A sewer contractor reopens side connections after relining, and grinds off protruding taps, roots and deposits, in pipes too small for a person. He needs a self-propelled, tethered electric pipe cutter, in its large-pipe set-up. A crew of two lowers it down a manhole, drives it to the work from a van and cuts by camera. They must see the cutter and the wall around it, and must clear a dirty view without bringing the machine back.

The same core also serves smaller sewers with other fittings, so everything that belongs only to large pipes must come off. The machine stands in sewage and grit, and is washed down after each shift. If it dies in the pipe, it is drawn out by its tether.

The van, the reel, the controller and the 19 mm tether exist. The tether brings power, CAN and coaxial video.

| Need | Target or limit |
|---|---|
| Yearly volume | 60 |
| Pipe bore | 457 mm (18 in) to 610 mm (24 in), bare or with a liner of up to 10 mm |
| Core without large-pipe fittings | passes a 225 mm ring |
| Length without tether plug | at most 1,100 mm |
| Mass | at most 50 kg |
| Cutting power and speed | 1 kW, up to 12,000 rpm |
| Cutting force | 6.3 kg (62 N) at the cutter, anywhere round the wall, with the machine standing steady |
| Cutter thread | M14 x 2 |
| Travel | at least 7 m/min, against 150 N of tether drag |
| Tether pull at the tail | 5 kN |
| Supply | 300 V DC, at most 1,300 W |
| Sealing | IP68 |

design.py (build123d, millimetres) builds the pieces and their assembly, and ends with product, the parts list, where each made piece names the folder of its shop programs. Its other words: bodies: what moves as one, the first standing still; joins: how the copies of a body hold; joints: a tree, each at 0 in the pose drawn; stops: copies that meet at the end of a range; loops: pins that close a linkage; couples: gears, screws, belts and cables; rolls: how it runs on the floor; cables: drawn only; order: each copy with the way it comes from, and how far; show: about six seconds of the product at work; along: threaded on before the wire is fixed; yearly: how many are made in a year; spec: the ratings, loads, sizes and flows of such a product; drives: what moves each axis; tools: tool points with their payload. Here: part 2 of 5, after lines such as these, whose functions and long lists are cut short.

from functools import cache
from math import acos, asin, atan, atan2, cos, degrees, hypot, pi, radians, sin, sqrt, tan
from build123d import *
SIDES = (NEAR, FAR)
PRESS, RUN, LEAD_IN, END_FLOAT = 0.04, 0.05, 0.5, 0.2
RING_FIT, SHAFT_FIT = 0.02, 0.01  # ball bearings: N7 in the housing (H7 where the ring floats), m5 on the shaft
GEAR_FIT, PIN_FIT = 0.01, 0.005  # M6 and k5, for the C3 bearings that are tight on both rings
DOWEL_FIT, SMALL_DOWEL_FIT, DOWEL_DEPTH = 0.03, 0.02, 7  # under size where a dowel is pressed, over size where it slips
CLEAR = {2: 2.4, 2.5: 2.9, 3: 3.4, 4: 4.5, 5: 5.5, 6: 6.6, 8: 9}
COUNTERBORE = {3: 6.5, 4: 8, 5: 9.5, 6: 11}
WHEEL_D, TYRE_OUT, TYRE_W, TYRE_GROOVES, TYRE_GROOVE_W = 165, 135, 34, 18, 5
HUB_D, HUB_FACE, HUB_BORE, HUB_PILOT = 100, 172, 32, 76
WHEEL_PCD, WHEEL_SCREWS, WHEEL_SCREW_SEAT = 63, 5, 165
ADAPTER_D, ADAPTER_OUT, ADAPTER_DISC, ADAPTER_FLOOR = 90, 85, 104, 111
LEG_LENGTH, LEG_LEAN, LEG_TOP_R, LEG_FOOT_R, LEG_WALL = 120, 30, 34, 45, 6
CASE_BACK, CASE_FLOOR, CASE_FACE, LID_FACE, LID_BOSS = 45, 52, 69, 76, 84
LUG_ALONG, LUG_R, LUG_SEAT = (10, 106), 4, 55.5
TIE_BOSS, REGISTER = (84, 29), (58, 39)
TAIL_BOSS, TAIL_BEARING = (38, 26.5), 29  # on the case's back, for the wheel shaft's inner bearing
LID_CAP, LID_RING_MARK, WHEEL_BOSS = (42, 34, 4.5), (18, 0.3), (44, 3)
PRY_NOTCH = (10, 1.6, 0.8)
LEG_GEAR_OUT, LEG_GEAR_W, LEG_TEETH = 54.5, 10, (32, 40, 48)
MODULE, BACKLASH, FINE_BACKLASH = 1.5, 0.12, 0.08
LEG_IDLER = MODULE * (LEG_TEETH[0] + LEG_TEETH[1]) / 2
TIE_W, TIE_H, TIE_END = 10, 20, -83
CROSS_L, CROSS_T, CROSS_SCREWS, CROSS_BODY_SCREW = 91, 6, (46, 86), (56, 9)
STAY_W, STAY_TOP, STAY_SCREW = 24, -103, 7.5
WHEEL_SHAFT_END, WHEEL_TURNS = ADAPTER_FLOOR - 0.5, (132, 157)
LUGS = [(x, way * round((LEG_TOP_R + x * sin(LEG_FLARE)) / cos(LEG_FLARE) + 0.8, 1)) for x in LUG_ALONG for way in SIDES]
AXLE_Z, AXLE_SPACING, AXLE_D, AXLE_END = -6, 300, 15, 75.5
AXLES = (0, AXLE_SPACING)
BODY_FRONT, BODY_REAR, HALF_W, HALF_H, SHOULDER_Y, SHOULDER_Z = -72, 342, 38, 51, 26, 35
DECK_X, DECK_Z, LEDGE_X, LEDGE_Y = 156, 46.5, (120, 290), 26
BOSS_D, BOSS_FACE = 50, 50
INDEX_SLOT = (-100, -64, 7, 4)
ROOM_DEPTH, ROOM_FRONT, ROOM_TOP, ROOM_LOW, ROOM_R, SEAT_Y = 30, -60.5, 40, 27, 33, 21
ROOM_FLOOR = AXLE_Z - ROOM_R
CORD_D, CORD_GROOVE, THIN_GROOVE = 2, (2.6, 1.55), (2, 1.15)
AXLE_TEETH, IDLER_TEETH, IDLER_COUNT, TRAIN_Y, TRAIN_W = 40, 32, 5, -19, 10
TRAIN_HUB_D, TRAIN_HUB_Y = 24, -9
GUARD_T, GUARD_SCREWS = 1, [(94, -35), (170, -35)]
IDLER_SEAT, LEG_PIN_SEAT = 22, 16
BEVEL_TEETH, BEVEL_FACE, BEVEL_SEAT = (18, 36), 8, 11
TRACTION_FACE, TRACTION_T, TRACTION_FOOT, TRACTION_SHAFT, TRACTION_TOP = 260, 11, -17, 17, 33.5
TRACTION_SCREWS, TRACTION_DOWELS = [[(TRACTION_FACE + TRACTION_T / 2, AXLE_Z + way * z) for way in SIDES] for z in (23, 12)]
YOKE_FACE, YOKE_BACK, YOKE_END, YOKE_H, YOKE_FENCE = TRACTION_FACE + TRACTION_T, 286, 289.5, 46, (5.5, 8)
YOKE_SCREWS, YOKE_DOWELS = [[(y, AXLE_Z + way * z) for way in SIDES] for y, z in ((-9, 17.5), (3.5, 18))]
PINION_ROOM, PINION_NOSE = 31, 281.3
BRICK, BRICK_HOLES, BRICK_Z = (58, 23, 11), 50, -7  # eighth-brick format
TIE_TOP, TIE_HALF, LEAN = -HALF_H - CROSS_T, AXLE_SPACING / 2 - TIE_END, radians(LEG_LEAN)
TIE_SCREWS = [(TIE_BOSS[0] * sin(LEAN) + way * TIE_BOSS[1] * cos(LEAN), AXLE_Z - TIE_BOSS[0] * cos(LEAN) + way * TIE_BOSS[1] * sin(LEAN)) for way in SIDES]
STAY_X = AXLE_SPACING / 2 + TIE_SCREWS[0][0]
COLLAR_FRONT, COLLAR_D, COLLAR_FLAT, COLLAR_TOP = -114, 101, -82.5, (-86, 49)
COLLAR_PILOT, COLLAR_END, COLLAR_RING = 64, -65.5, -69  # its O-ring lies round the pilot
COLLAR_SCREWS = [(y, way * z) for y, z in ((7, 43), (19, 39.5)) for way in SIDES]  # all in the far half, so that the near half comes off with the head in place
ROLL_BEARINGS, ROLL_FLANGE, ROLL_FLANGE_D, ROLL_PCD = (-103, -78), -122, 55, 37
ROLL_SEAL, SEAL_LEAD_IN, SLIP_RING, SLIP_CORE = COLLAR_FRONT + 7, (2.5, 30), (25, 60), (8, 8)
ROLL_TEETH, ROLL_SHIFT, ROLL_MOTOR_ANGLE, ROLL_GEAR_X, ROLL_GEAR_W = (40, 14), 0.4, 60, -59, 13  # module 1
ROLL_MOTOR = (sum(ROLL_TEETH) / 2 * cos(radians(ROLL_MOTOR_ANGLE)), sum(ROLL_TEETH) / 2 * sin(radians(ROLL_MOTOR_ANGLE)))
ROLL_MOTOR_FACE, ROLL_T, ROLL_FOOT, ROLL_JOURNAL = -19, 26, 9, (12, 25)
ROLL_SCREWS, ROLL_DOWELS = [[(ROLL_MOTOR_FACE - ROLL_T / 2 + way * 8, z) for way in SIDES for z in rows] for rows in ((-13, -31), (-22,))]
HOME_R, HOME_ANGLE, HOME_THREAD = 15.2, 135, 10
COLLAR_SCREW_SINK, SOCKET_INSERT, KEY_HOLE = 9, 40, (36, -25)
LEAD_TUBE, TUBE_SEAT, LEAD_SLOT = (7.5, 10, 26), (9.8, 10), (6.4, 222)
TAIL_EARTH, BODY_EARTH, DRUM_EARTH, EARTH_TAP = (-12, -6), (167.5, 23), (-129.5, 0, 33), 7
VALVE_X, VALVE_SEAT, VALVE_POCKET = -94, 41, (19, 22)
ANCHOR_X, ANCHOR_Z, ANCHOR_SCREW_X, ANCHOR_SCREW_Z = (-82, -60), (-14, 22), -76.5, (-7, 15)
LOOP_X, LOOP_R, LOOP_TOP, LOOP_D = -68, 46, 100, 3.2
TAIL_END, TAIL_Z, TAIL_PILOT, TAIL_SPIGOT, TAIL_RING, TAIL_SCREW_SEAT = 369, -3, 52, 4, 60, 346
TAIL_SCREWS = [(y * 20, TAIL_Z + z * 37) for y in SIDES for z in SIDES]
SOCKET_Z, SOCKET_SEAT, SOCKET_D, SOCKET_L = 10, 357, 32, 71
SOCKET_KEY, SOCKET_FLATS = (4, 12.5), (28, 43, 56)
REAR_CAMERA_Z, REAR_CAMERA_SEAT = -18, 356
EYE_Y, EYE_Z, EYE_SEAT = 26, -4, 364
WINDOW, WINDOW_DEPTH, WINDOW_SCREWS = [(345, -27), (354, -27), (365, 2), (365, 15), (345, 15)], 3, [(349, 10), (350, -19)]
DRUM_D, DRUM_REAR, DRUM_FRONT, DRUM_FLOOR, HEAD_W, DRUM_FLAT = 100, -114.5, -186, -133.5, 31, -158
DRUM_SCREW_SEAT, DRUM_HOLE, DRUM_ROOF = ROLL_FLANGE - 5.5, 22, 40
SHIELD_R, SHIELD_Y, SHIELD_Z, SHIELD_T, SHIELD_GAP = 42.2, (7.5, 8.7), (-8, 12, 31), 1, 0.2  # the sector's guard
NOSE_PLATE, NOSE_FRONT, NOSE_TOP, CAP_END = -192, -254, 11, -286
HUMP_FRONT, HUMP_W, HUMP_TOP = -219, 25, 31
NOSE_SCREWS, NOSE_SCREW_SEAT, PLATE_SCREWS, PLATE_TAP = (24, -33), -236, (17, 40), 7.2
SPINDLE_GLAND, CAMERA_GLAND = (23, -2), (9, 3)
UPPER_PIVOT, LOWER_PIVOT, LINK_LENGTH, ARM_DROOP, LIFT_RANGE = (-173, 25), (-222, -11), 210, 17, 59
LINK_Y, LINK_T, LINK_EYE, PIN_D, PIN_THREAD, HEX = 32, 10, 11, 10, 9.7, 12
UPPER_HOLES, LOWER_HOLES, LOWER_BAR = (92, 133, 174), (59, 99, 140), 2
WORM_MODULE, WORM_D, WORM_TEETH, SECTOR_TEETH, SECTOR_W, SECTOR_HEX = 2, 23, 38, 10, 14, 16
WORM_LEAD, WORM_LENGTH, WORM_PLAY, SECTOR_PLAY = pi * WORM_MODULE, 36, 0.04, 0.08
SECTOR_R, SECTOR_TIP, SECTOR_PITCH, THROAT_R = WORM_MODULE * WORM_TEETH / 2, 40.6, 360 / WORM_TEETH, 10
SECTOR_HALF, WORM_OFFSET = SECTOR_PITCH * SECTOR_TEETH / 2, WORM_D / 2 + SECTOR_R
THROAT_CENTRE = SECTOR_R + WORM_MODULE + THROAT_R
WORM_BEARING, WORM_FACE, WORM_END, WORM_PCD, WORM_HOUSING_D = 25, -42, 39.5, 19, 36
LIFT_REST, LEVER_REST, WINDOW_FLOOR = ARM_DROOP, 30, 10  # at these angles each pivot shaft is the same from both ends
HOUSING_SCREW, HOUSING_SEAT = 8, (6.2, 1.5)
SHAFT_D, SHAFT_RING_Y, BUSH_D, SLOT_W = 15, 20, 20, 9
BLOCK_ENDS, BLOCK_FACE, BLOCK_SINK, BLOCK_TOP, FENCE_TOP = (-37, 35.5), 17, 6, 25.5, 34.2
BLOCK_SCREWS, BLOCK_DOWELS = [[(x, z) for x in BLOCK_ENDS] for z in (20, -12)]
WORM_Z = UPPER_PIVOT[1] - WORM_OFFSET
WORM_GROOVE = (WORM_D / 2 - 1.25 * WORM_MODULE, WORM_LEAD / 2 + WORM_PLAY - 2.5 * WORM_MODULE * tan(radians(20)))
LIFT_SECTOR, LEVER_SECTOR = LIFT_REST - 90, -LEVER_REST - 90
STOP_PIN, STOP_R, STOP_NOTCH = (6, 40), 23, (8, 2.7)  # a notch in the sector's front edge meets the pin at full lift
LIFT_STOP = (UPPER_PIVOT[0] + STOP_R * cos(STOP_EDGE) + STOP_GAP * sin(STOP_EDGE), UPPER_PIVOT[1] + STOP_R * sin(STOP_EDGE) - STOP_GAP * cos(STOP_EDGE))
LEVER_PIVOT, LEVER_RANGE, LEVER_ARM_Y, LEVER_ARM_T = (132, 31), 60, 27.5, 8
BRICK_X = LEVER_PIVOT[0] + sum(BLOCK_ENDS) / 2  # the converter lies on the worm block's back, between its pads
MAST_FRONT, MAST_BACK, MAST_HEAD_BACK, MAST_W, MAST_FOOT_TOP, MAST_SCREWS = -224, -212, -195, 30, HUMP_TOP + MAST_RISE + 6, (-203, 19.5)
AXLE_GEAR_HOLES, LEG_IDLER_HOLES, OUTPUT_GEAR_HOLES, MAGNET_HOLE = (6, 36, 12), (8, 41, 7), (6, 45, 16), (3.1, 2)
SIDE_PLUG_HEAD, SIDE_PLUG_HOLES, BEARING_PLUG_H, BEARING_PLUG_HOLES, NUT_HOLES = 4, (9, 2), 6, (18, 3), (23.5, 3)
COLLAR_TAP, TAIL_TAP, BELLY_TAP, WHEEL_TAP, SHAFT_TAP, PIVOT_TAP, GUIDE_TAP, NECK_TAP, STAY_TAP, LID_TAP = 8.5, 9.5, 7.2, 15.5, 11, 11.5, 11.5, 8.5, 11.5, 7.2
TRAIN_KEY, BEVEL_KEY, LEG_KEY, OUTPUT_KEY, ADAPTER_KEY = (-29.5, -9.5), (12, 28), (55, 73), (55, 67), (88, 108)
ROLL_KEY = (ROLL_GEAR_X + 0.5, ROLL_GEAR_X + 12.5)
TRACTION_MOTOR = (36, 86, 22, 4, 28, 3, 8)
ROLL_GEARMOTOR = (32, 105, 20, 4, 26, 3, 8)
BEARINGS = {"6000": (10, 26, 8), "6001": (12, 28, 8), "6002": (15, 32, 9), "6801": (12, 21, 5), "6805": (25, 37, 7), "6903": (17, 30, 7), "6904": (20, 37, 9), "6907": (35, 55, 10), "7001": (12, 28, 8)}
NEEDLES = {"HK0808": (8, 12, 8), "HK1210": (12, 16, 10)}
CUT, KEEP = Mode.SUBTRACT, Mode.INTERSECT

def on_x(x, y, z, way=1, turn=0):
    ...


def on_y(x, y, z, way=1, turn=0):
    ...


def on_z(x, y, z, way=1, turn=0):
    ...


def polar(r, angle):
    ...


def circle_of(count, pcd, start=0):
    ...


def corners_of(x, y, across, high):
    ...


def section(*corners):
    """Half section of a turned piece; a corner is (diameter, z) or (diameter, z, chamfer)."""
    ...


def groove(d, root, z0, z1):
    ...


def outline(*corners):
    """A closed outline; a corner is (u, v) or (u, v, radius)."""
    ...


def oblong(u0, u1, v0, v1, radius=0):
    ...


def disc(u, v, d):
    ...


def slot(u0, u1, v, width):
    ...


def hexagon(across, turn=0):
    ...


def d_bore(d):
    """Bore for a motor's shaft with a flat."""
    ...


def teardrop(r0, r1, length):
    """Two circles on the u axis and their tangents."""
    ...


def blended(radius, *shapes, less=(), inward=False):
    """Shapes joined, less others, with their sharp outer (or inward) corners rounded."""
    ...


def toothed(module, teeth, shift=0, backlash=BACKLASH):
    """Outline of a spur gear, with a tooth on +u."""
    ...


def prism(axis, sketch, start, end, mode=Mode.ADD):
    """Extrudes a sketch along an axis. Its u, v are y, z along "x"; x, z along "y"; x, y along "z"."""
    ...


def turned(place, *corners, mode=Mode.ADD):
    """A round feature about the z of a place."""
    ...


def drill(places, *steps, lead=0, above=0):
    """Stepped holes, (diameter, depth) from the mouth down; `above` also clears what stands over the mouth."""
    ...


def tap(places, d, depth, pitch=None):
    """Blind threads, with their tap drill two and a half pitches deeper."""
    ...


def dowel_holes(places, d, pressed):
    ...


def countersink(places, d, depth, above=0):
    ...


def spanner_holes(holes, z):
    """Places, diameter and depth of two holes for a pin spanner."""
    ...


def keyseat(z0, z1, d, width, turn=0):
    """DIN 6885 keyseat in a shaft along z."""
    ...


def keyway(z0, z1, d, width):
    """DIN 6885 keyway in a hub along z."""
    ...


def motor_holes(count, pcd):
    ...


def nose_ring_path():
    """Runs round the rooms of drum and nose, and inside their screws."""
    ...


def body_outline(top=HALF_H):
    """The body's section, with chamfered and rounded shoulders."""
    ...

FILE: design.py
@cache
def make_side_plug():
    """Closes a greasing port over a gear mesh; M12 x 1, set in sealant."""
    with BuildPart() as plug:
        revolve(section((0, -5.5), (12, -5.5, 0.6), *groove(12, 10.5, -1.6, 0)[:3], (16, 0), (16, SIDE_PLUG_HEAD, 0.6), (0, SIDE_PLUG_HEAD)))
        drill(*spanner_holes(SIDE_PLUG_HOLES, SIDE_PLUG_HEAD))
    return plug.part


@cache
def make_collar():
    """Carries the roll bearings."""
    front, rear = ROLL_BEARINGS
    with BuildPart() as collar:
        pilot = [(COLLAR_PILOT, BODY_FRONT), *groove(COLLAR_PILOT, COLLAR_PILOT - 3.1, COLLAR_RING - 1.325, COLLAR_RING + 1.325), (COLLAR_PILOT, COLLAR_END, LEAD_IN)]
        seats = [(55, COLLAR_END, LEAD_IN), (55, rear), (50, rear), (50, front + 10), (55, front + 10), (55, front - 0.5), (58, front - 0.5), (58, ROLL_SEAL), (68, ROLL_SEAL)]
        turned(on_x(0, 0, 0), (68, COLLAR_FRONT, LEAD_IN), (COLLAR_D, COLLAR_FRONT, LEAD_IN), (COLLAR_D, BODY_FRONT), *pilot, *seats)
        for way in SIDES:
            prism("y", oblong(COLLAR_FLAT, BODY_FRONT, -60, 60), way * HALF_W, way * 60, CUT)
        prism("z", slot(INDEX_SLOT[0], BODY_FRONT + 10, 0, INDEX_SLOT[2]), HALF_H - INDEX_SLOT[3], HALF_H, CUT)
        prism("z", oblong(COLLAR_TOP[0], BODY_FRONT, -HALF_W, HALF_W), COLLAR_TOP[1], HALF_H, CUT)
        drill([on_x(COLLAR_FRONT, y, z, -1) for y, z in COLLAR_SCREWS], (COUNTERBORE[5], COLLAR_SCREW_SINK), (CLEAR[5], BODY_FRONT - COLLAR_FRONT))
        tap([on_y(ANCHOR_SCREW_X, way * HALF_W, z, way) for way in SIDES for z in ANCHOR_SCREW_Z], 4, 7.2)
        prism("y", Pos(VALVE_X, 0) * oblong(*[way * side / 2 for side in VALVE_POCKET for way in SIDES], 5), -VALVE_SEAT, -60, CUT)
        drill([on_y(VALVE_X, -VALVE_SEAT, 0, -1)], (8, 7), (7, 9.5))
        drill([on_y(front + 11.4, 9.5 - VALVE_SEAT, 0, -1)], (2, 8.5))  # the gas enters between the bearings
    return collar.part


@cache
def make_loop_anchor():
    """Its y points away from the body."""
    with BuildPart() as anchor:
        prism("z", outline((ANCHOR_X[0], 0), (ANCHOR_X[1], 0), (ANCHOR_X[1], 14, 6), (ANCHOR_X[0], 14, 3)), *ANCHOR_Z)
        drill([on_z(LOOP_X, LOOP_R - HALF_W, ANCHOR_Z[1])], (LOOP_D + 0.4, ANCHOR_Z[1] - ANCHOR_Z[0]), lead=0.6)
        drill([on_y(ANCHOR_SCREW_X, 14, z) for z in ANCHOR_SCREW_Z], (COUNTERBORE[4], 8), (CLEAR[4], 14))
        drill([on_z(LOOP_X, LOOP_R - HALF_W, ANCHOR_Z[0], -1)], (LOOP_D + 0.4, 1), lead=0.6)
    return anchor.part


@cache
def make_tail():
    with BuildPart() as profile:
        prism("y", outline((BODY_REAR - 5, -HALF_H), (BODY_REAR + 7, -HALF_H), (TAIL_END, 0, 12), (TAIL_END, 22, 12), (BODY_REAR + 4, DECK_Z), (BODY_REAR - 5, DECK_Z)), -HALF_W, HALF_W)
        chamfer(profile.edges().filter_by(Plane.XZ), 1.5)
    with BuildPart() as tail:
        prism("x", body_outline(DECK_Z), BODY_REAR, TAIL_END)
        add(profile.part, mode=KEEP)
        turned(on_x(0, 0, TAIL_Z), (0, BODY_REAR - TAIL_SPIGOT), (TAIL_PILOT, BODY_REAR - TAIL_SPIGOT, LEAD_IN), (TAIL_PILOT, BODY_REAR), (0, BODY_REAR))
        turned(on_x(0, 0, TAIL_Z), *groove(TAIL_RING + CORD_GROOVE[0], TAIL_RING - CORD_GROOVE[0], BODY_REAR, BODY_REAR + CORD_GROOVE[1]), mode=CUT)
        for y, z, d, seat in [(0, SOCKET_Z, SOCKET_D + 1, SOCKET_SEAT), (0, REAR_CAMERA_Z, 16, REAR_CAMERA_SEAT)] + [(way * EYE_Y, EYE_Z, 15, EYE_SEAT) for way in SIDES] + [(y, z, COUNTERBORE[5], TAIL_SCREW_SEAT) for y, z in TAIL_SCREWS]:
            prism("x", disc(y, z, d), seat, TAIL_END, CUT)
        drill([on_x(TAIL_SCREW_SEAT, y, z) for y, z in TAIL_SCREWS], (CLEAR[5], TAIL_SCREW_SEAT - BODY_REAR))
        drill([on_x(SOCKET_SEAT, 0, SOCKET_Z)], (20, 20))
        drill([on_x(REAR_CAMERA_SEAT, 0, REAR_CAMERA_Z)], (12, 20))
        tap([on_x(EYE_SEAT, way * EYE_Y, EYE_Z) for way in SIDES], 8, 13)
        tap([on_x(BODY_REAR - TAIL_SPIGOT, *TAIL_EARTH, -1)], 4, EARTH_TAP)
        for way in SIDES:
            prism("y", outline(*[(x, z, 3.2) for x, z in WINDOW]), way * (HALF_W - WINDOW_DEPTH), way * HALF_W, CUT)
            tap([on_y(x, way * (HALF_W - WINDOW_DEPTH), z, way) for x, z in WINDOW_SCREWS], 2.5, 4.5)
    return tail.part


@cache
def make_tail_plate():
    """Dark wear plate in each side of the tail."""
    with BuildPart() as plate:
        with BuildSketch():
            add(outline(*[(x, z, 3.2) for x, z in WINDOW]))
            offset(amount=-0.3)
            with Locations(*WINDOW_SCREWS):
                Circle(CLEAR[2.5] / 2, mode=CUT)
        extrude(amount=1.5)
    return plate.part


@cache
def make_tether_socket():
    """Shell of the connector for the 19 mm tether; M20 x 1.5, set in sealant, with a groove for the plug's latch and a keyway that lets it in one way only. It takes the tether's pull."""
    (width, top), (across, low, high) = SOCKET_KEY, SOCKET_FLATS
    with BuildPart() as socket:
        revolve(section((12, -14), (20, -14, 1), *groove(20, 17.5, -3, 0)[:3], (SOCKET_D, 0), *groove(SOCKET_D, 29, SOCKET_L - 12, SOCKET_L - 8), (SOCKET_D, SOCKET_L, 1), (22.05, SOCKET_L, 1), (22.05, SOCKET_INSERT), (19, SOCKET_INSERT), (19, 6), (12, 6)))
        prism("z", oblong(0, top, -width / 2, width / 2), SOCKET_INSERT, SOCKET_L, CUT)
        for way in SIDES:
            prism("y", oblong(-SOCKET_D, SOCKET_D, low, high), way * across / 2, way * SOCKET_D, CUT)
    return socket.part


# Travel drive


def axle(shoulder, seats):
    with BuildPart() as shaft:
        revolve(section((0, -AXLE_END), (AXLE_D, -AXLE_END, 0.8), (AXLE_D, TRAIN_HUB_Y), (19, TRAIN_HUB_Y), (19, shoulder), (AXLE_D, shoulder), (AXLE_D, AXLE_END, 0.8), (0, AXLE_END)))
        for z0, z1 in [(-LEG_KEY[1], -LEG_KEY[0]), TRAIN_KEY, LEG_KEY, *seats]:
            keyseat(z0, z1, AXLE_D, 5)
    return shaft.part


@cache
def make_front_axle():
    return axle(ROOM_DEPTH, [])


@cache
def make_rear_axle():
    return axle(BEVEL_SEAT, [BEVEL_KEY])


def gear(module, teeth, width, shift=0, backlash=BACKLASH):
    extrude(toothed(module, teeth, shift, backlash), amount=width, dir=(0, 0, 1))


def lightening(holes, width):
    """Places, diameter and depth of the holes that lighten a gear."""
    count, pcd, d = holes
    return [Pos(x, y, width) for x, y in circle_of(count, pcd, 180 / count)], (d, width)


@cache
def make_axle_gear():
    """With a hub on its inner side, for a long key."""
    inner, outer = TRAIN_Y - TRAIN_HUB_Y, ROOM_DEPTH + TRAIN_Y - END_FLOAT
    with BuildPart() as wheel:
        gear(MODULE, AXLE_TEETH, TRAIN_W)
        revolve(section((0, inner), (TRAIN_HUB_D, inner, LEAD_IN), (TRAIN_HUB_D, TRAIN_W), (20, TRAIN_W), (20, outer), (0, outer)))
        drill([on_z(0, 0, inner, -1)], (AXLE_D + 0.02, outer - inner), lead=LEAD_IN)
        keyway(inner, outer, AXLE_D, 5)
        drill(*lightening(AXLE_GEAR_HOLES, TRAIN_W))
    return wheel.part


def idler(teeth, width):
    with BuildPart() as wheel:
        gear(MODULE, teeth, width)
        drill([Pos(0, 0, width)], (28 - GEAR_FIT, width - 2), (24, width), lead=LEAD_IN)
    return wheel.part


@cache
def make_idler():
    return idler(IDLER_TEETH, TRAIN_W)


def idler_pin(d, seat, shoulder, length):
    with BuildPart() as pin:
        revolve(section((0, 0), (d + PRESS, 0, LEAD_IN), (d + PRESS, seat), (15.5, seat), (15.5, shoulder), (12 + PIN_FIT, shoulder), (12 + PIN_FIT, length, LEAD_IN), (0, length)))
    return pin.part


@cache
def make_idler_pin():
    return idler_pin(IDLER_SEAT, 5, 7.5, 16)


def motor_block(sketch, face, way, thickness, centre, motor, bore, dowels):
    """Carries a gearmotor by its face and the pinion in bearings of its own, and is dowelled to a pad of the far half."""
    _, _, pilot, count, pcd, screw, _ = motor
    prism("x", sketch, face, face + way * thickness)
    drill([on_x(face, *centre, -way)], (pilot + RUN, 2), (bore, thickness), lead=0.3)
    countersink([on_x(face + way * thickness, centre[0] + y, centre[1] + z, way) for y, z in motor_holes(count, pcd)], screw, thickness)
    dowel_holes([on_y(x, SEAT_Y, z) for x, z in dowels], 5, pressed=False)


@cache
def make_traction_bracket():
    """Its shoulder keeps the tail's leads off the bevel gear."""
    low, top = AXLE_Z - 27, AXLE_Z + 27
    with BuildPart() as bracket:
        shape = outline((TRACTION_FOOT, low), (SEAT_Y, low), (SEAT_Y, TRACTION_TOP), (4, TRACTION_TOP, 2), (4, top, 6.5), (TRACTION_FOOT, top))
        motor_block(shape, TRACTION_FACE, 1, TRACTION_T, (0, AXLE_Z), TRACTION_MOTOR, 18, TRACTION_DOWELS)
        drill([on_x(YOKE_FACE, 0, AXLE_Z)], BEARINGS["6801"][1:])
        drill([on_x(YOKE_FACE, y, z) for y, z in YOKE_SCREWS], (4, TRACTION_T))
        drill([on_x(YOKE_FACE, y, z) for y, z in YOKE_DOWELS], (3 - SMALL_DOWEL_FIT, 6))
        drill([on_y(x, SEAT_Y, z) for x, z in TRACTION_SCREWS], (CLEAR[4], SEAT_Y - TRACTION_FOOT))
    return bracket.part


@cache
def make_pinion_yoke():
    """Carries the bevel pinion's nose, so that the teeth lie between two bearings. Its fence walls the bevel gear off from the tail's leads."""
    (near, far), rise = YOKE_FENCE, YOKE_END - YOKE_BACK
    low, top = AXLE_Z - YOKE_H / 2, AXLE_Z + YOKE_H / 2
    boss = [(YOKE_BACK, AXLE_Z - 9 - rise, 3.2), (YOKE_END, AXLE_Z - 9), (YOKE_END, AXLE_Z + 9), (YOKE_BACK, AXLE_Z + 9 + rise, 3.2)]
    with BuildSketch() as fence:
        x, r = AXLES[1], ROOM_R - 0.5
        add(disc(x, AXLE_Z, 2 * r) & oblong(x, BODY_REAR, -HALF_H, HALF_H))
        add(outline((YOKE_FACE, AXLE_Z - r), (x, AXLE_Z - r), (x, AXLE_Z + r), (x - 4, AXLE_Z + r, 7.5), (x - 11, TRACTION_TOP, 3), (YOKE_FACE, TRACTION_TOP)))
        add(disc(x, AXLE_Z, 20.5), mode=CUT)
    with BuildPart() as yoke:
        prism("y", oblong(YOKE_FACE, YOKE_BACK, low, top), TRACTION_FOOT, far)
        prism("y", outline((YOKE_FACE, low), (YOKE_BACK, low), *boss, (YOKE_BACK, top), (YOKE_FACE, top)), TRAIN_HUB_Y + 0.5, far)
        prism("y", fence.sketch, near, far)
        drill([on_x(YOKE_FACE, 0, AXLE_Z, -1)], (PINION_ROOM, PINION_NOSE - YOKE_FACE), (NEEDLES["HK0808"][1] - DOWEL_FIT, YOKE_END + 2 - YOKE_FACE))
        drill([on_x(YOKE_FACE, y, z, -1) for y, z in YOKE_SCREWS], (CLEAR[4], YOKE_BACK - YOKE_FACE))
        drill([on_x(YOKE_FACE, y, z, -1) for y, z in YOKE_DOWELS], (3 + SMALL_DOWEL_FIT, 6))
    return yoke.part


@cache
def make_roll_bracket():
    """The slip ring's leads are laid in through its slot, with their plugs on."""
    front, (width, angle) = ROLL_MOTOR_FACE - ROLL_T, LEAD_SLOT
    with BuildPart() as bracket:
        shape = outline((ROLL_FOOT, -37), (SEAT_Y, -37), (SEAT_Y, 0, 8), (29, 8, 4), (29, 39, 4), (-2, 39, 4), (-17, 15, 4), (-17, 6, 4), (-5, -7.5, 4), (ROLL_FOOT, -5.5, 3.2))
        motor_block(shape, ROLL_MOTOR_FACE, -1, ROLL_T, ROLL_MOTOR, ROLL_GEARMOTOR, NEEDLES["HK1210"][1] - PRESS, ROLL_DOWELS)
        drill([on_y(x, SEAT_Y, z) for x, z in ROLL_SCREWS], (CLEAR[5], SEAT_Y - ROLL_FOOT))
        drill([on_x(front, 0, 0, -1)], TUBE_SEAT, lead=LEAD_IN)
        drill([on_x(ROLL_MOTOR_FACE, 0, 0)], (8, ROLL_T))
        drill([on_x(ROLL_MOTOR_FACE, *polar(HOME_R, HOME_ANGLE))], (CLEAR[5], ROLL_T - HOME_THREAD), (5, ROLL_T))
        prism("x", Rot(0, 0, angle) * oblong(0, 20, -width / 2, width / 2), front, ROLL_MOTOR_FACE, CUT)
    return bracket.part


@cache
def make_gear_guard():
    """Walls the spur gears and their grease off from the leads and boards. Its x, y are the body's x, z."""
    r, front = ROOM_R - 0.5, AXLES[0] - ROOM_R
    low, top, notch = AXLE_Z - r, AXLE_Z + r, LEVER_PIVOT[1] - 15.7
    with BuildPart() as guard:
        with BuildSketch():
            dip = [(LEVER_PIVOT[0] + x, z, 3) for x, z in ((28, top), (17, notch), (-17, notch), (-28, top))]  # under the lever's pivot
            add(outline((front, low, 3), (AXLES[1], low), (AXLES[1], top), *dip, (front, top, 3)))
            add(disc(AXLES[1], AXLE_Z, 2 * r))
            add(oblong(TRACTION_FACE - 74, TRACTION_FACE + 1, AXLE_Z - 6.5, AXLE_Z + 6.5, 1), mode=CUT)  # for the motor's side
            for places, d in (([(x, AXLE_Z) for x in AXLES], TRAIN_HUB_D + 2), (TRACTION_SCREWS, 7.6), (GUARD_SCREWS, CLEAR[3])):
                with Locations(*places):
                    Circle(d / 2, mode=CUT)
        extrude(amount=GUARD_T)
    return guard.part


# Extensions and wheels. Their x runs down the leg, and their z outward from the middle plane


def leg_outline():
    return blended(3.2, teardrop(LEG_TOP_R, LEG_FOOT_R, LEG_LENGTH), *[disc(x, y, 2 * LUG_R) for x, y in LUGS], inward=True)  # the lugs blend in with the cutter's radius


@cache
def make_case():
    bosses = [slot_across(TIE_BOSS[0], way * TIE_BOSS[1], way * 60, 13) for way in SIDES]
    width, reach, depth = PRY_NOTCH
    with BuildPart() as case:
        prism("z", teardrop(LEG_TOP_R, LEG_FOOT_R, LEG_LENGTH), CASE_BACK, LUG_SEAT)
        prism("z", leg_outline(), LUG_SEAT, CASE_FACE)
        prism("z", disc(0, 0, REGISTER[0]), REGISTER[1], CASE_BACK)  # a long register on the body's boss
        turned(Pos(LEG_LENGTH, 0, 0), (0, TAIL_BOSS[1]), (TAIL_BOSS[0], TAIL_BOSS[1], 1), (TAIL_BOSS[0], CASE_BACK), (0, CASE_BACK))
        prism("z", blended(5.5, teardrop(LEG_TOP_R - LEG_WALL, LEG_FOOT_R - LEG_WALL, LEG_LENGTH), less=bosses), CASE_FLOOR, CASE_FACE, CUT)
        with BuildSketch(Plane.XY.offset(CASE_FACE)):
            add(teardrop(LEG_TOP_R - 2.6, LEG_FOOT_R - 2.6, LEG_LENGTH))
            add(teardrop(LEG_TOP_R - 4.6, LEG_FOOT_R - 4.6, LEG_LENGTH), mode=CUT)
        extrude(amount=-THIN_GROOVE[1], mode=CUT)
        prism("z", oblong(-2 * LEG_TOP_R, reach - LEG_TOP_R, -width / 2, width / 2, 1.6), CASE_FACE - depth, CASE_FACE, CUT)  # to prise the lid off
        drill([on_z(0, 0, REGISTER[1], -1)], (BOSS_D + RUN, BOSS_FACE - REGISTER[1]), (26, CASE_FACE - REGISTER[1]), lead=LEAD_IN)
        dowel_holes([Pos(TIE_BOSS[0], way * TIE_BOSS[1], CASE_FACE) for way in SIDES], 4, pressed=True)
        drill([Pos(LEG_IDLER, 0, CASE_FLOOR)], (LEG_PIN_SEAT, 5), lead=0.3)
        drill([Pos(LEG_LENGTH, 0, CASE_FLOOR)], (32.5, CASE_FLOOR - TAIL_BEARING - 9), (32 - RING_FIT, CASE_FLOOR - TAIL_BEARING), (26, CASE_FLOOR - TAIL_BEARING + 0.7), lead=0.3)
        drill([on_z(x, y, CASE_BACK, -1) for x, y in LUGS], (7.6, LUG_SEAT - CASE_BACK), (CLEAR[4], CASE_FACE - CASE_BACK))
        tap([on_z(TIE_BOSS[0], way * TIE_BOSS[1], CASE_BACK, -1) for way in SIDES], 6, 12)
    return case.part


def slot_across(u, v0, v1, width):
    return blended(width / 2 - 0.01, disc(u, v0, width), oblong(u - width / 2, u + width / 2, v0, v1))


@cache
def make_case_lid():
    (foot, crown, high), (boss, bevel) = LID_CAP, WHEEL_BOSS
    with BuildPart() as lid:
        prism("z", leg_outline(), CASE_FACE, LID_FACE)
        revolve(section((0, LID_FACE), (foot, LID_FACE), (foot, LID_FACE + 0.5), (crown, LID_FACE + high), (0, LID_FACE + high)))
        drill([Pos(0, 0, LID_FACE + high)], LID_RING_MARK)
        turned(Pos(LEG_LENGTH, 0, 0), (0, LID_FACE), (boss, LID_FACE), (boss, LID_BOSS, bevel), (0, LID_BOSS))
        drill([on_z(0, 0, CASE_FACE, -1)], (37 - RING_FIT, 7), (31, 8), lead=LEAD_IN)
        drill([on_z(LEG_IDLER, 0, CASE_FACE, -1)], (12.03, 5), lead=0.3)
        drill([on_z(LEG_LENGTH, 0, CASE_FACE, -1)], (37 - RING_FIT, 9), (28, 10), lead=LEAD_IN)
        drill([on_z(TIE_BOSS[0], way * TIE_BOSS[1], CASE_FACE, -1) for way in SIDES], (4 + DOWEL_FIT, 5), lead=0.3)
        drill([Pos(LEG_LENGTH, 0, LID_BOSS)], (30, 5), lead=LEAD_IN)
        drill([Pos(x, y, LID_FACE) for x, y in LUGS], (4, LID_FACE - CASE_FACE))
    return lid.part


@cache
def make_input_gear():
    """Slides onto the body's axle; its hub runs in the lid."""
    hub = CASE_FACE - LEG_GEAR_OUT
    with BuildPart() as wheel:
        gear(MODULE, LEG_TEETH[0], LEG_GEAR_W)
        revolve(section((0, LEG_GEAR_W), (28.5, LEG_GEAR_W), (28.5, hub), (25 + SHAFT_FIT, hub), (25 + SHAFT_FIT, hub + 7, LEAD_IN), (0, hub + 7)))
        drill([on_z(0, 0, 0, -1)], (AXLE_D + 0.03, 30), lead=0.8)
        keyway(0, 30, AXLE_D, 5)
    return wheel.part


@cache
def make_leg_idler():
    with BuildPart() as wheel:
        add(idler(LEG_TEETH[1], LEG_GEAR_W))
        drill(*lightening(LEG_IDLER_HOLES, LEG_GEAR_W))
    return wheel.part


@cache
def make_leg_pin():
    return idler_pin(LEG_PIN_SEAT, 5.5, LEG_GEAR_OUT + 2 - (CASE_FLOOR - 5), 26.5)


@cache
def make_output_gear():
    with BuildPart() as wheel:
        gear(MODULE, LEG_TEETH[2], LEG_GEAR_W)
        revolve(section((0, LEG_GEAR_W), (23.5, LEG_GEAR_W), (23.5, CASE_FACE - LEG_GEAR_OUT - END_FLOAT), (0, CASE_FACE - LEG_GEAR_OUT - END_FLOAT)))
        drill([on_z(0, 0, 0, -1)], (20.02, 20), lead=LEAD_IN)
        keyway(0, 20, 20, 6)
        drill(*lightening(OUTPUT_GEAR_HOLES, LEG_GEAR_W))
    return wheel.part

@cache
def make_wheel_shaft():
    with BuildPart() as shaft:
        revolve(section((0, TAIL_BEARING), (15, TAIL_BEARING, LEAD_IN), (15, TAIL_BEARING + 9), (19, TAIL_BEARING + 9), (19, CASE_FLOOR + 1), (24, CASE_FLOOR + 1), (24, LEG_GEAR_OUT), (20, LEG_GEAR_OUT), (20, ADAPTER_OUT, LEAD_IN), (17, ADAPTER_OUT), (17, WHEEL_SHAFT_END, LEAD_IN), (0, WHEEL_SHAFT_END)))
        keyseat(*OUTPUT_KEY, 20, 6)
        keyseat(*ADAPTER_KEY, 17, 5)
        tap([Pos(0, 0, WHEEL_SHAFT_END)], 6, WHEEL_TAP)
    return shaft.part


@cache
def make_adapter():
    with BuildPart() as adapter:
        revolve(section((17.03, ADAPTER_OUT, 0.3), (30, ADAPTER_OUT, 1), (30, ADAPTER_DISC), (ADAPTER_D, ADAPTER_DISC, 0.8), (ADAPTER_D, TYRE_OUT - 3, 0.8), (85, TYRE_OUT - 3), (85, 113), (HUB_PILOT + RUN, 113, LEAD_IN), (HUB_PILOT + RUN, ADAPTER_FLOOR), (17.03, ADAPTER_FLOOR)))
        keyway(ADAPTER_OUT, ADAPTER_FLOOR, 17, 5)
        drill([Pos(x, y, ADAPTER_FLOOR) for x, y in circle_of(WHEEL_SCREWS, WHEEL_PCD)], (5, ADAPTER_FLOOR - ADAPTER_DISC))
    return adapter.part


def hub_rim():
    """The faces that the tyre is bonded to, with a rib that keys it."""
    return [(HUB_PILOT, TYRE_OUT), *groove(HUB_PILOT, 124, TYRE_OUT + 13, TYRE_OUT + 17), (HUB_PILOT, WHEEL_SCREW_SEAT), (HUB_D, WHEEL_SCREW_SEAT), (HUB_D, TYRE_OUT + TYRE_W)]


@cache
def make_hub():
    with BuildPart() as hub:
        revolve(section((54, ADAPTER_FLOOR, LEAD_IN), (HUB_PILOT, ADAPTER_FLOOR, 0.8), *hub_rim()[1:], (86, HUB_FACE), (HUB_BORE, HUB_FACE, 1.5), (HUB_BORE, 162), (54, 162)))
        drill([Pos(x, y, HUB_FACE) for x, y in circle_of(WHEEL_SCREWS, WHEEL_PCD)], (COUNTERBORE[5], HUB_FACE - WHEEL_SCREW_SEAT), (CLEAR[5], HUB_FACE - ADAPTER_FLOOR))
    return hub.part


@cache
def make_tyre():
    crest, face = TYRE_OUT + 20, TYRE_OUT + TYRE_W
    tread = outline((WHEEL_D / 2 - 2.5, TYRE_OUT - 1), (WHEEL_D, TYRE_OUT - 1), (WHEEL_D, face + 1), (WHEEL_D / 2 - 10.5, face + 1), (WHEEL_D / 2 - 2.5, crest))
    with BuildPart() as tyre:
        revolve(section(*hub_rim(), (WHEEL_D - 15, face), (WHEEL_D, crest), (WHEEL_D, TYRE_OUT, 1)))
        for k in range(TYRE_GROOVES):
            extrude(Rot(0, 0, 360 * (k + 0.5) / TYRE_GROOVES) * (Plane.XZ * tread), amount=TYRE_GROOVE_W / 2, both=True, mode=CUT)
    return tyre.part


def stay_screws():
    return [end * STAY_X + way * STAY_SCREW for end in SIDES for way in SIDES]


@cache
def make_tie_bar():
    """Joins the two extensions of a side, by two screws each, and keeps them from turning and tilting."""
    under = TIE_TOP - TIE_H
    lug = [(STAY_X - STAY_W / 2, under, 4), (STAY_X - STAY_W / 2, STAY_TOP), (STAY_X + STAY_W / 2, STAY_TOP), (STAY_X + STAY_W / 2, under, 4)]
    side = [*lug, (TIE_HALF, under), (TIE_HALF, TIE_TOP)]
    with BuildPart() as bar:
        prism("y", outline(*side, *[(-x, *rest) for x, *rest in side[::-1]]), -TIE_W / 2, TIE_W / 2)
        drill([on_y(way * (AXLE_SPACING / 2 + x), TIE_W / 2, z) for way in SIDES for x, z in TIE_SCREWS], (CLEAR[6], TIE_W))
        tap([on_z(x, 0, STAY_TOP, -1) for x in stay_screws()], 4, STAY_TAP)
        drill([Pos(way * (TIE_HALF - x), 0, TIE_TOP) for way in SIDES for x in CROSS_SCREWS], (CLEAR[4], TIE_H))
    return bar.part


@cache
def make_cross_plate():
    """Joins the tie bars and holds them to the body."""
    with BuildPart() as plate:
        prism("z", oblong(0, CROSS_L, 0.5 - CASE_BACK, CASE_BACK - 0.5, 3), 0, CROSS_T)
        drill([Pos(x, way * (CASE_BACK - TIE_W / 2), CROSS_T) for x in CROSS_SCREWS for way in SIDES], (4, CROSS_T))
        drill([Pos(CROSS_BODY_SCREW[0], way * CROSS_BODY_SCREW[1], CROSS_T) for way in SIDES], (CLEAR[4], CROSS_T))
    return plate.part


@cache
def make_stay():
    """Joins the tie bars' lugs, so that the legs can't splay."""
    with BuildPart() as plate:
        prism("z", oblong(-STAY_W / 2, STAY_W / 2, 0.5 - CASE_BACK, CASE_BACK - 0.5, 3), -CROSS_T, 0)
        drill([Pos(x, y) for x, y in corners_of(0, 0, 2 * STAY_SCREW, 2 * CASE_BACK - TIE_W)], (CLEAR[4], CROSS_T))
    return plate.part


# Roll drive


@cache
def make_roll_shaft():
    """Hollow, with the slip ring in its front end. The seal's track runs on past the seal, and ends in a long lead-in for its lip. Its z is the body's x."""
    (front, rear), (lead, slope) = ROLL_BEARINGS, SEAL_LEAD_IN
    end, back, seat, floor = ROLL_GEAR_X + ROLL_GEAR_W + 0.5, front - 0.5, SLIP_RING[0] + RUN, ROLL_FLANGE + SLIP_RING[1]
    flange = [(ROLL_FLANGE_D, ROLL_FLANGE, 0.8), *groove(ROLL_FLANGE_D, ROLL_FLANGE_D - 3.1, ROLL_FLANGE + 2.5, ROLL_FLANGE + 5.15), (ROLL_FLANGE_D, back - lead), (ROLL_FLANGE_D - 2 * lead * tan(radians(slope)), back)]
    with BuildPart() as shaft:
        revolve(section((seat, ROLL_FLANGE, LEAD_IN), *flange, (41, back), (41, front), (35, front), *groove(35, 32.7, rear + 7, rear + 9.5), (35, ROLL_GEAR_X, 1), (25 + PRESS, ROLL_GEAR_X), (25 + PRESS, end, LEAD_IN), (13, end, LEAD_IN), (13, floor), (seat, floor)))
        keyseat(*ROLL_KEY, 25, 5)
        tap([on_z(x, y, ROLL_FLANGE, -1) for x, y in circle_of(4, ROLL_PCD)], 6, 9.5)
        dowel_holes([on_z(x, y, ROLL_FLANGE, -1) for x, y in circle_of(2, ROLL_PCD, -45)], 5, pressed=True)
    return shaft.part


@cache
def make_roll_gear():
    with BuildPart() as wheel:
        gear(1, ROLL_TEETH[0], ROLL_GEAR_W, -ROLL_SHIFT, FINE_BACKLASH)
        drill([on_z(0, 0, 0, -1)], (25, ROLL_GEAR_W), lead=LEAD_IN)
        keyway(0, ROLL_GEAR_W, 25, 5)
        drill([Pos(*polar(HOME_R, HOME_ANGLE - 90), ROLL_GEAR_W)], MAGNET_HOLE)
    return wheel.part


@cache
def make_roll_pinion():
    """Its journal runs in two needle bearings, and its bore has the flat of the motor's shaft."""
    d, length = ROLL_JOURNAL
    with BuildPart() as wheel:
        gear(1, ROLL_TEETH[1], ROLL_GEAR_W - 1, ROLL_SHIFT, FINE_BACKLASH)
        revolve(section((0, 0), (d, 0), (d, -length, LEAD_IN), (0, -length)))
        prism("z", d_bore(ROLL_GEARMOTOR[-1]), -length, ROLL_GEAR_W, CUT)
    return wheel.part


# Head


def head_room():
    """Room for the worm housing, the sector, the leads and the flange screws."""
    return blended(2, disc(0, WORM_Z, WORM_HOUSING_D), oblong(-24.5, 26.5, -9, 9, 7.5), oblong(-SLOT_W, SLOT_W, WORM_Z, DRUM_ROOF, 7.5), inward=True)


def drum_blank():
    return on_x(0, 0, 0) * Solid.revolve(section((0, DRUM_FRONT), (DRUM_D, DRUM_FRONT, LEAD_IN), (DRUM_D, DRUM_REAR, LEAD_IN), (ROLL_FLANGE_D + RUN, DRUM_REAR, 0.8), (ROLL_FLANGE_D + RUN, ROLL_FLANGE), (DRUM_HOLE, ROLL_FLANGE), (DRUM_HOLE, DRUM_FLOOR - 1), (0, DRUM_FLOOR - 1)), 360, Axis.Z)


def housing_screw():
    """Where the set screw that holds the worm housing enters the drum."""
    return on_z(UPPER_PIVOT[0] + HOUSING_SCREW, 0, -DRUM_D / 2, -1)


@cache
def make_drum():
    x, z = UPPER_PIVOT
    with BuildPart() as drum:
        add(drum_blank())
        for way in SIDES:
            prism("y", outline((DRUM_FLAT, 60), (DRUM_FLAT, z - 13, 12), (DRUM_FLAT - 24, -60), (DRUM_FRONT, -60), (DRUM_FRONT, 60)), way * HEAD_W, way * 60, CUT)
        prism("x", head_room(), DRUM_FRONT, DRUM_FLOOR, CUT)
        # A channel behind the sector's guard, for the earth wire and its screw
        prism("x", oblong(-SLOT_W, SLOT_W, 0, DRUM_ROOF, 7.5), DRUM_FLOOR, DRUM_EARTH[0], CUT)
        tap([on_x(*DRUM_EARTH, -1)], 4, EARTH_TAP)
        with BuildSketch(Plane.YZ.offset(DRUM_FRONT)):
            offset(nose_ring_path(), THIN_GROOVE[0] / 2)
            offset(nose_ring_path(), -THIN_GROOVE[0] / 2, mode=CUT)
        extrude(amount=THIN_GROOVE[1], mode=CUT)
        drill([on_y(x, way * HEAD_W, z, way) for way in SIDES], (BUSH_D, HEAD_W), lead=0.3)
        dowel_holes([on_x(ROLL_FLANGE, y, z) for y, z in circle_of(2, ROLL_PCD, 45)], 5, pressed=False)
        drill([on_x(DRUM_REAR, *KEY_HOLE)], (9, DRUM_REAR - DRUM_FRONT))  # turned to each collar screw, it lets a key reach it
        drill([housing_screw()], (6, DRUM_D / 2 + WORM_Z))
        drill([on_x(DRUM_FLOOR, y, z, -1) for y, z in circle_of(4, ROLL_PCD)], (COUNTERBORE[6], DRUM_SCREW_SEAT - DRUM_FLOOR), (CLEAR[6], ROLL_FLANGE - DRUM_FLOOR))
        tap([on_x(DRUM_FRONT, way * NOSE_SCREWS[0], NOSE_SCREWS[1], -1) for way in SIDES], 5, 11.5)
        tap([on_x(DRUM_FRONT, way * PLATE_SCREWS[0], PLATE_SCREWS[1], -1) for way in SIDES], 4, PLATE_TAP)
    return drum.part


@cache
def make_sector_guard():
    """Walls the lift's sector off from the leads on both sides and behind it, and hangs on the lift's bushes."""
    (x, z), (inner, outer), (low, high, top) = UPPER_PIVOT, SHIELD_Y, SHIELD_Z
    back, cradle = DRUM_FLOOR - SHIELD_GAP, BUSH_D / 2 + 2.6
    with BuildSketch() as side:
        add(disc(x, z, 2 * SHIELD_R) & oblong(x - SHIELD_R, back, low, high))
        add(outline((x - cradle, low), (x + cradle, low), (x + cradle, top, 2), (x - cradle, top, 2)))
        add(disc(x, z, BUSH_D + 2 * SHIELD_GAP), mode=CUT)
    with BuildSketch() as bridge:
        add(disc(x, z, 2 * SHIELD_R) & oblong(x, back, WORM_Z + WORM_HOUSING_D / 2 + SHIELD_GAP, high))
        add(disc(x, z, 2 * (SHIELD_R - SHIELD_T)) & oblong(x, back - SHIELD_T, low, z), mode=CUT)
    with BuildPart() as guard:
        prism("y", bridge.sketch, -outer, outer)
        for way in SIDES:
            prism("y", side.sketch, way * inner, way * outer)
    return guard.part


def nose_outline():
    with BuildSketch() as sketch:
        Circle(DRUM_D / 2 - 1)
        Rectangle(2 * HEAD_W, DRUM_D, mode=KEEP)
    return sketch.sketch


@cache
def make_nose():
    face = UPPER_PIVOT[0] + WORM_FACE
    with BuildPart() as nose:
        prism("x", nose_outline(), NOSE_FRONT, DRUM_FRONT)
        prism("x", oblong(-60, 60, NOSE_TOP, 60), NOSE_FRONT, NOSE_PLATE, CUT)
        prism("x", oblong(-HUMP_W, HUMP_W, NOSE_TOP, HUMP_TOP), HUMP_FRONT, NOSE_PLATE)
        # Seat of the worm housing, and room for the sector and the leads
        drill([on_x(DRUM_FRONT, 0, WORM_Z)], (WORM_HOUSING_D, DRUM_FRONT - face), (32, DRUM_FRONT - NOSE_FRONT), lead=LEAD_IN)
        drill([on_x(NOSE_FRONT, 0, WORM_Z, -1)], (33, 10))
        prism("x", oblong(-SLOT_W, SLOT_W, WORM_Z, 27, 5.5), face, DRUM_FRONT, CUT)
        prism("x", outline((-SLOT_W, WORM_Z), (SLOT_W, WORM_Z), (SLOT_W, -5.5, 2), (27, -5.5, 5.5), (27, 7, 5.5), (-15, 7, 5.5), (-15, -1.5, 5.5), (-SLOT_W, -7.5, 2)), face - 7, DRUM_FRONT, CUT)
        drill([on_x(NOSE_FRONT, *place, -1) for place in (SPINDLE_GLAND, CAMERA_GLAND)], (10, 6), (9, 8.5), (6.5, face - 7 - NOSE_FRONT))
        drill([on_x(NOSE_FRONT, way * NOSE_SCREWS[0], NOSE_SCREWS[1], -1) for way in SIDES], (COUNTERBORE[5], NOSE_SCREW_SEAT - NOSE_FRONT), (CLEAR[5], DRUM_FRONT - NOSE_FRONT))
        countersink([on_x(NOSE_PLATE, way * PLATE_SCREWS[0], PLATE_SCREWS[1], -1) for way in SIDES], 4, DRUM_FRONT - NOSE_PLATE)
        tap([on_y(LOWER_PIVOT[0], way * HEAD_W, LOWER_PIVOT[1], way) for way in SIDES], 8, PIVOT_TAP, pitch=1)
        drill([on_y(LIFT_STOP[0], -HUMP_W, LIFT_STOP[1], -1)], (STOP_PIN[0] - DOWEL_FIT, STOP_PIN[1] + 1.5))
        tap([Pos(MAST_SCREWS[0], way * MAST_SCREWS[1], HUMP_TOP) for way in SIDES], 5, 11.5)
    return nose.part


@cache
def make_motor_cap():
    """Covers the lift motor; M33 x 1, set in sealant."""
    length = NOSE_FRONT - CAP_END
    with BuildPart() as cap:
        revolve(section((29, -8, 0.3), (33, -8, 0.6), *groove(33, 31.5, -2, 0)[:3], (37, 0), (37, length, 1.5), (0, length), (0, length - 3), (29, length - 3)))
    return cap.part


# Worm drives. Their z is the worm's axis, with the motor toward -z and the sector toward +x


def worm_bore(end):
    far = WORM_BEARING + 8
    drill([Pos(0, 0, end)], (30, end - far - 1.5), (29, end - far + 1), (28, end + far), (25.2, end + far + 4), (12.05, end - WORM_FACE))
    drill([Pos(x, y, -far - 4) for x, y in motor_holes(4, WORM_PCD)], (CLEAR[3], 5))


@cache
def make_worm_housing():
    """Lies between the floors of drum and nose, and is the nose's pilot; a set screw keeps it from turning."""
    width, depth = HOUSING_SEAT
    with BuildPart() as housing:
        revolve(section((0, WORM_FACE), (WORM_HOUSING_D - RUN, WORM_FACE, 0.8), (WORM_HOUSING_D - RUN, WORM_END, 0.8), (0, WORM_END)))
        worm_bore(WORM_END)
        prism("x", oblong(-SLOT_W + 1, SLOT_W - 1, -WORM_BEARING - 2, WORM_BEARING + 2, 3.2), WINDOW_FLOOR, WORM_HOUSING_D, CUT)
        prism("x", oblong(-width / 2, width / 2, HOUSING_SCREW - 4, HOUSING_SCREW + 4, 3), -WORM_HOUSING_D, depth - WORM_HOUSING_D / 2, CUT)
    return housing.part


@cache
def make_worm_block():
    """The body's long leads lie behind its fence, clear of the sector. It carries the converter, and leads its heat to the far half."""
    low, end, side = ROOM_FLOOR - LEVER_PIVOT[1] + WORM_OFFSET + 0.1, WORM_END + 2, 1 - SLOT_W
    with BuildPart() as block:
        prism("z", oblong(low, BLOCK_TOP, -SEAT_Y, BLOCK_FACE), WORM_FACE, end)
        prism("y", outline((0, WORM_FACE), (BLOCK_TOP, WORM_FACE), (BLOCK_TOP, WORM_FACE + 8, 7.5), (FENCE_TOP, WORM_FACE + 8), (FENCE_TOP, end), (0, end)), side - 2, side)
        prism("z", oblong(15, BLOCK_TOP, BLOCK_FACE - BLOCK_SINK, BLOCK_FACE), WORM_FACE, end, CUT)
        worm_bore(end)
        prism("y", outline((8.5, -20.5, 7.5), (41, -46), (41, 46), (8.5, 20.5, 7.5)), side, BLOCK_FACE, CUT)
        drill([on_y(z, BLOCK_FACE, x) for x, z in BLOCK_SCREWS], (CLEAR[5], BLOCK_FACE + SEAT_Y))
        dowel_holes([on_y(z, -SEAT_Y, x, -1) for x, z in BLOCK_DOWELS], 5, pressed=False)
        tap([on_y(z - LEVER_PIVOT[1] + WORM_OFFSET, BLOCK_FACE, x - LEVER_PIVOT[0]) for x, z in GUARD_SCREWS], 3, 6)
        tap([on_y(BRICK_Z - LEVER_PIVOT[1] + WORM_OFFSET, -SEAT_Y, BRICK_X - LEVER_PIVOT[0] + way * BRICK_HOLES / 2, -1) for way in SIDES], 3, 7)
    return block.part


@cache
def make_bearing_plug():
    """Sets the worm's bearings; M30 x 1, set with threadlocker."""
    with BuildPart() as plug:
        revolve(section((0, 1), (24.5, 1), (24.5, 0), (27.6, 0), (27.6, 2), (30, 2, 0.5), (30, BEARING_PLUG_H, 0.5), (0, BEARING_PLUG_H)))
        drill(*spanner_holes(BEARING_PLUG_HOLES, BEARING_PLUG_H))
    return plug.part


def worm_blank():
    tip, half, journal = WORM_D + 2 * WORM_MODULE, WORM_LENGTH / 2, WORM_BEARING + 8
    return section((0, -journal - 3.5), (11.8, -journal - 3.5, LEAD_IN), (11.8, -journal), (12, -journal), (12, -WORM_BEARING), (16, -WORM_BEARING), (16, -half), (tip, -half, 2), (tip, half, 2), (16, half), (16, WORM_BEARING), (12, WORM_BEARING), (12, journal, LEAD_IN), (0, journal))


@cache
def make_worm():
    """Single start, right hand; a slot in its end takes the motor's tang."""
    root, floor = WORM_GROOVE
    top = WORM_D / 2 + WORM_MODULE + 0.3
    wide = floor / 2 + (top - root) * tan(radians(20))
    with BuildPart() as worm:
        revolve(worm_blank())
        gap = Face(Wire.make_polygon([(root, 0, -floor / 2), (top, 0, -wide), (top, 0, wide), (root, 0, floor / 2)]))
        turn = Solid.sweep(gap, Edge.make_helix(WORM_LEAD, WORM_LEAD, root), is_frenet=True)
        for k in range(-4, 4):
            add(Pos(0, 0, k * WORM_LEAD) * turn, mode=CUT)
        prism("z", oblong(-2.05, 2.05, -7, 7), WORM_FACE, WORM_FACE + 11.5, CUT)
    return worm.part


def sector_outline():
    """Both edges have the stop pin's notch, so that it goes in either way round."""
    (x, y), (d, depth) = polar(2 * SECTOR_TIP, SECTOR_HALF), STOP_NOTCH
    notches = [Rot(0, 0, way * SECTOR_HALF) * disc(STOP_R, way * (d / 2 - depth), d) for way in SIDES]
    with BuildSketch() as sketch:
        add(outline((0, 0), (x, -y), (x, y)))
        Circle(SECTOR_TIP, mode=KEEP)
        Circle(12)
    return blended(3.5, sketch.sketch, less=notches, inward=True)


def gap_sides(z):
    """The two sides, root to tip, of the gap that the worm's thread generates on +x, at a height z in the sector."""
    pitch_r, slope, advance = WORM_D / 2, tan(radians(20)), WORM_LEAD / (2 * pi)
    deepest, root = sqrt((pitch_r + WORM_MODULE) ** 2 - z * z) - pitch_r, WORM_OFFSET - sqrt((pitch_r + 1.25 * WORM_MODULE) ** 2 - z * z)
    for way in SIDES:
        points = []
        for k in range(7):
            depth = deepest - k / 6 * (deepest + 1.4 * WORM_MODULE)
            out = pitch_r + depth
            r = hypot(out, z)
            thread = way * (WORM_LEAD / 4 + SECTOR_PLAY / 2 - (r - pitch_r) * slope) + advance * atan2(z, out)
            contact = depth / (way * slope * out / r + advance * z / r**2)
            points.append((hypot(contact, SECTOR_R - depth), degrees(atan2(contact, SECTOR_R - depth) - (contact - thread) / SECTOR_R)))
        yield [polar(*point) for point in [(root, points[0][1]), *points]]


def gap_section(z):
    left, right = ([(x, y, z) for x, y in side] for side in gap_sides(z))
    with BuildLine() as rim:
        Polyline(left[1], left[0], right[0], right[1])
        Spline(right[1:])
        Line(right[-1], left[-1])
        Spline(left[:0:-1])
    return Face(rim.wire())


@cache
def make_sector():
    """Throated worm wheel: its flanks wrap the thread and bear along a line, at 330 MPa under the rated torque."""
    gap = Solid.make_loft([gap_section((SECTOR_W + 1) * k / 6).outer_wire() for k in range(-3, 4)])
    with BuildPart() as sector:
        prism("z", sector_outline(), -SECTOR_W / 2, SECTOR_W / 2)
        Torus(THROAT_CENTRE, THROAT_R, mode=CUT)
        for k in range(SECTOR_TEETH + 1):
            add(Rot(0, 0, k * SECTOR_PITCH - SECTOR_HALF) * gap, mode=CUT)
        prism("z", hexagon(SECTOR_HEX), -SECTOR_W, SECTOR_W, CUT)
    return sector.part


def pivot_shaft(shoulder, end, turn):
    """With a hexagon for the sector in its middle, and one at each end that stands at `turn`; all three are press fits, with lead-ins. It goes in either end first."""
    d, corners = SHAFT_D - 0.03, 1 / cos(radians(30))
    side = [(SECTOR_HEX * corners, SECTOR_W / 2, 1.5), (d, SECTOR_W / 2), *groove(d, 12.6, SHAFT_RING_Y - 1, SHAFT_RING_Y + 1), (d, shoulder, 0.4), (HEX * corners, shoulder), (HEX * corners, end, 1.2), (0, end)]
    with BuildPart() as shaft:
        revolve(section(*[(a, -z, *edge) for a, z, *edge in side[::-1]], *side))
        for start, stop, across, angle in ((-end, -shoulder, HEX, turn), (-SECTOR_W / 2, SECTOR_W / 2, SECTOR_HEX, 0), (shoulder, end, HEX, turn)):
            with BuildSketch(Plane.XY.offset(start)):
                Circle(SHAFT_D)
                add(hexagon(across + PRESS, angle), mode=CUT)
            extrude(amount=stop - start, mode=CUT)
        tap([on_z(0, 0, way * end, way) for way in SIDES], 6, SHAFT_TAP)
    return shaft.part


@cache
def make_lift_shaft():
    return pivot_shaft(LINK_Y, LINK_Y + LINK_T - 0.2, 180 + ARM_DROOP - LIFT_SECTOR)


@cache
def make_lever_shaft():
    return pivot_shaft(LEVER_ARM_Y, LEVER_ARM_Y + LEVER_ARM_T - 0.2, -LEVER_SECTOR)


def flanged_bush(bore, d, length, flange_d, flange):
    """Its bore closes by about the press."""
    with BuildPart() as bush:
        revolve(section((bore, -length, 0.3), (d + PRESS, -length, 0.4), (d + PRESS, 0), (flange_d, 0), (flange_d, flange), (bore, flange, 0.3)))
    return bush.part


@cache
def make_lift_bush():
    return flanged_bush(SHAFT_D + RUN, BUSH_D, HEAD_W - SECTOR_W / 2 - 0.2, 25, LINK_Y - HEAD_W - 0.1)


@cache
def make_lever_bush():
    return flanged_bush(SHAFT_D + RUN, BUSH_D, LEDGE_Y - SECTOR_W / 2 - 0.2, 23, LEVER_ARM_Y - LEDGE_Y - 0.1)


# Arm


def link(shape, holes, middle):
    prism("z", shape, 0, LINK_T)
    for z, way in ((LINK_T, 1), (0, -1)):
        drill([on_z(x, middle, z, way) for x in holes], (CLEAR[4], LINK_T / 2), lead=1.2)


@cache
def make_upper_link():
    with BuildPart() as bar:
        link(blended(10, oblong(0, LINK_LENGTH, -8, 8), disc(0, 0, 28), disc(LINK_LENGTH, 0, 2 * LINK_EYE), inward=True), UPPER_HOLES, 0)
        prism("z", hexagon(HEX), 0, LINK_T, CUT)
        drill([Pos(LINK_LENGTH, 0, LINK_T)], (13, LINK_T), lead=0.3)
        drill([on_z(LINK_LENGTH, 0, 0, -1)], (13, 1), lead=0.3)
    return bar.part


@cache
def make_lower_link():
    """Its bar lies to one side, clear of the upper link."""
    with BuildPart() as bar:
        link(blended(10, oblong(0, LINK_LENGTH, -7, LINK_EYE), disc(0, 0, 2 * LINK_EYE), disc(LINK_LENGTH, 0, 2 * LINK_EYE), inward=True), LOWER_HOLES, LOWER_BAR)
        drill([Pos(x, 0, LINK_T) for x in (0, LINK_LENGTH)], (13, LINK_T), lead=0.3)
        drill([on_z(x, 0, 0, -1) for x in (0, LINK_LENGTH)], (13, 1), lead=0.3)
    return bar.part


@cache
def make_link_bush():
    return flanged_bush(PIN_D + PRESS, 13, LINK_T, 18, LINK_Y - HEAD_W - 0.1)


@cache
def make_pivot_pin():
    """Shoulder pin with a flat cap; M8 x 1, set with threadlocker."""
    head = LINK_Y + LINK_T + 0.3 - HEAD_W
    with BuildPart() as pin:
        revolve(section((0, -PIN_THREAD), (8, -PIN_THREAD, 0.6), *groove(8, 6.7, -1.5, 0)[:3], (PIN_D - 0.03, 0), (PIN_D - 0.03, head), (19, head), (19, head + 4, 0.8), (0, head + 4)))
        drill([Pos(0, 0, head + 4)], (5, 5.5))
        prism("z", hexagon(5), head, head + 4, CUT)
    return pin.part


@cache
def make_lead_guide():
    """Stands on the far lower link; the spindle's lead slides through its eye."""
    with BuildPart() as guide:
        prism("x", blended(4, oblong(-6, 6, 0, LINK_Y), disc(0, LINK_Y, 18), inward=True), -6, 6)
        drill([on_x(6, 0, LINK_Y)], (8, 12), lead=1.5)
        drill([on_x(-6, 0, LINK_Y, -1)], (8, 2), lead=1.5)
        tap([on_z(0, 0, 0, -1)], 4, GUIDE_TAP)
    return guide.part
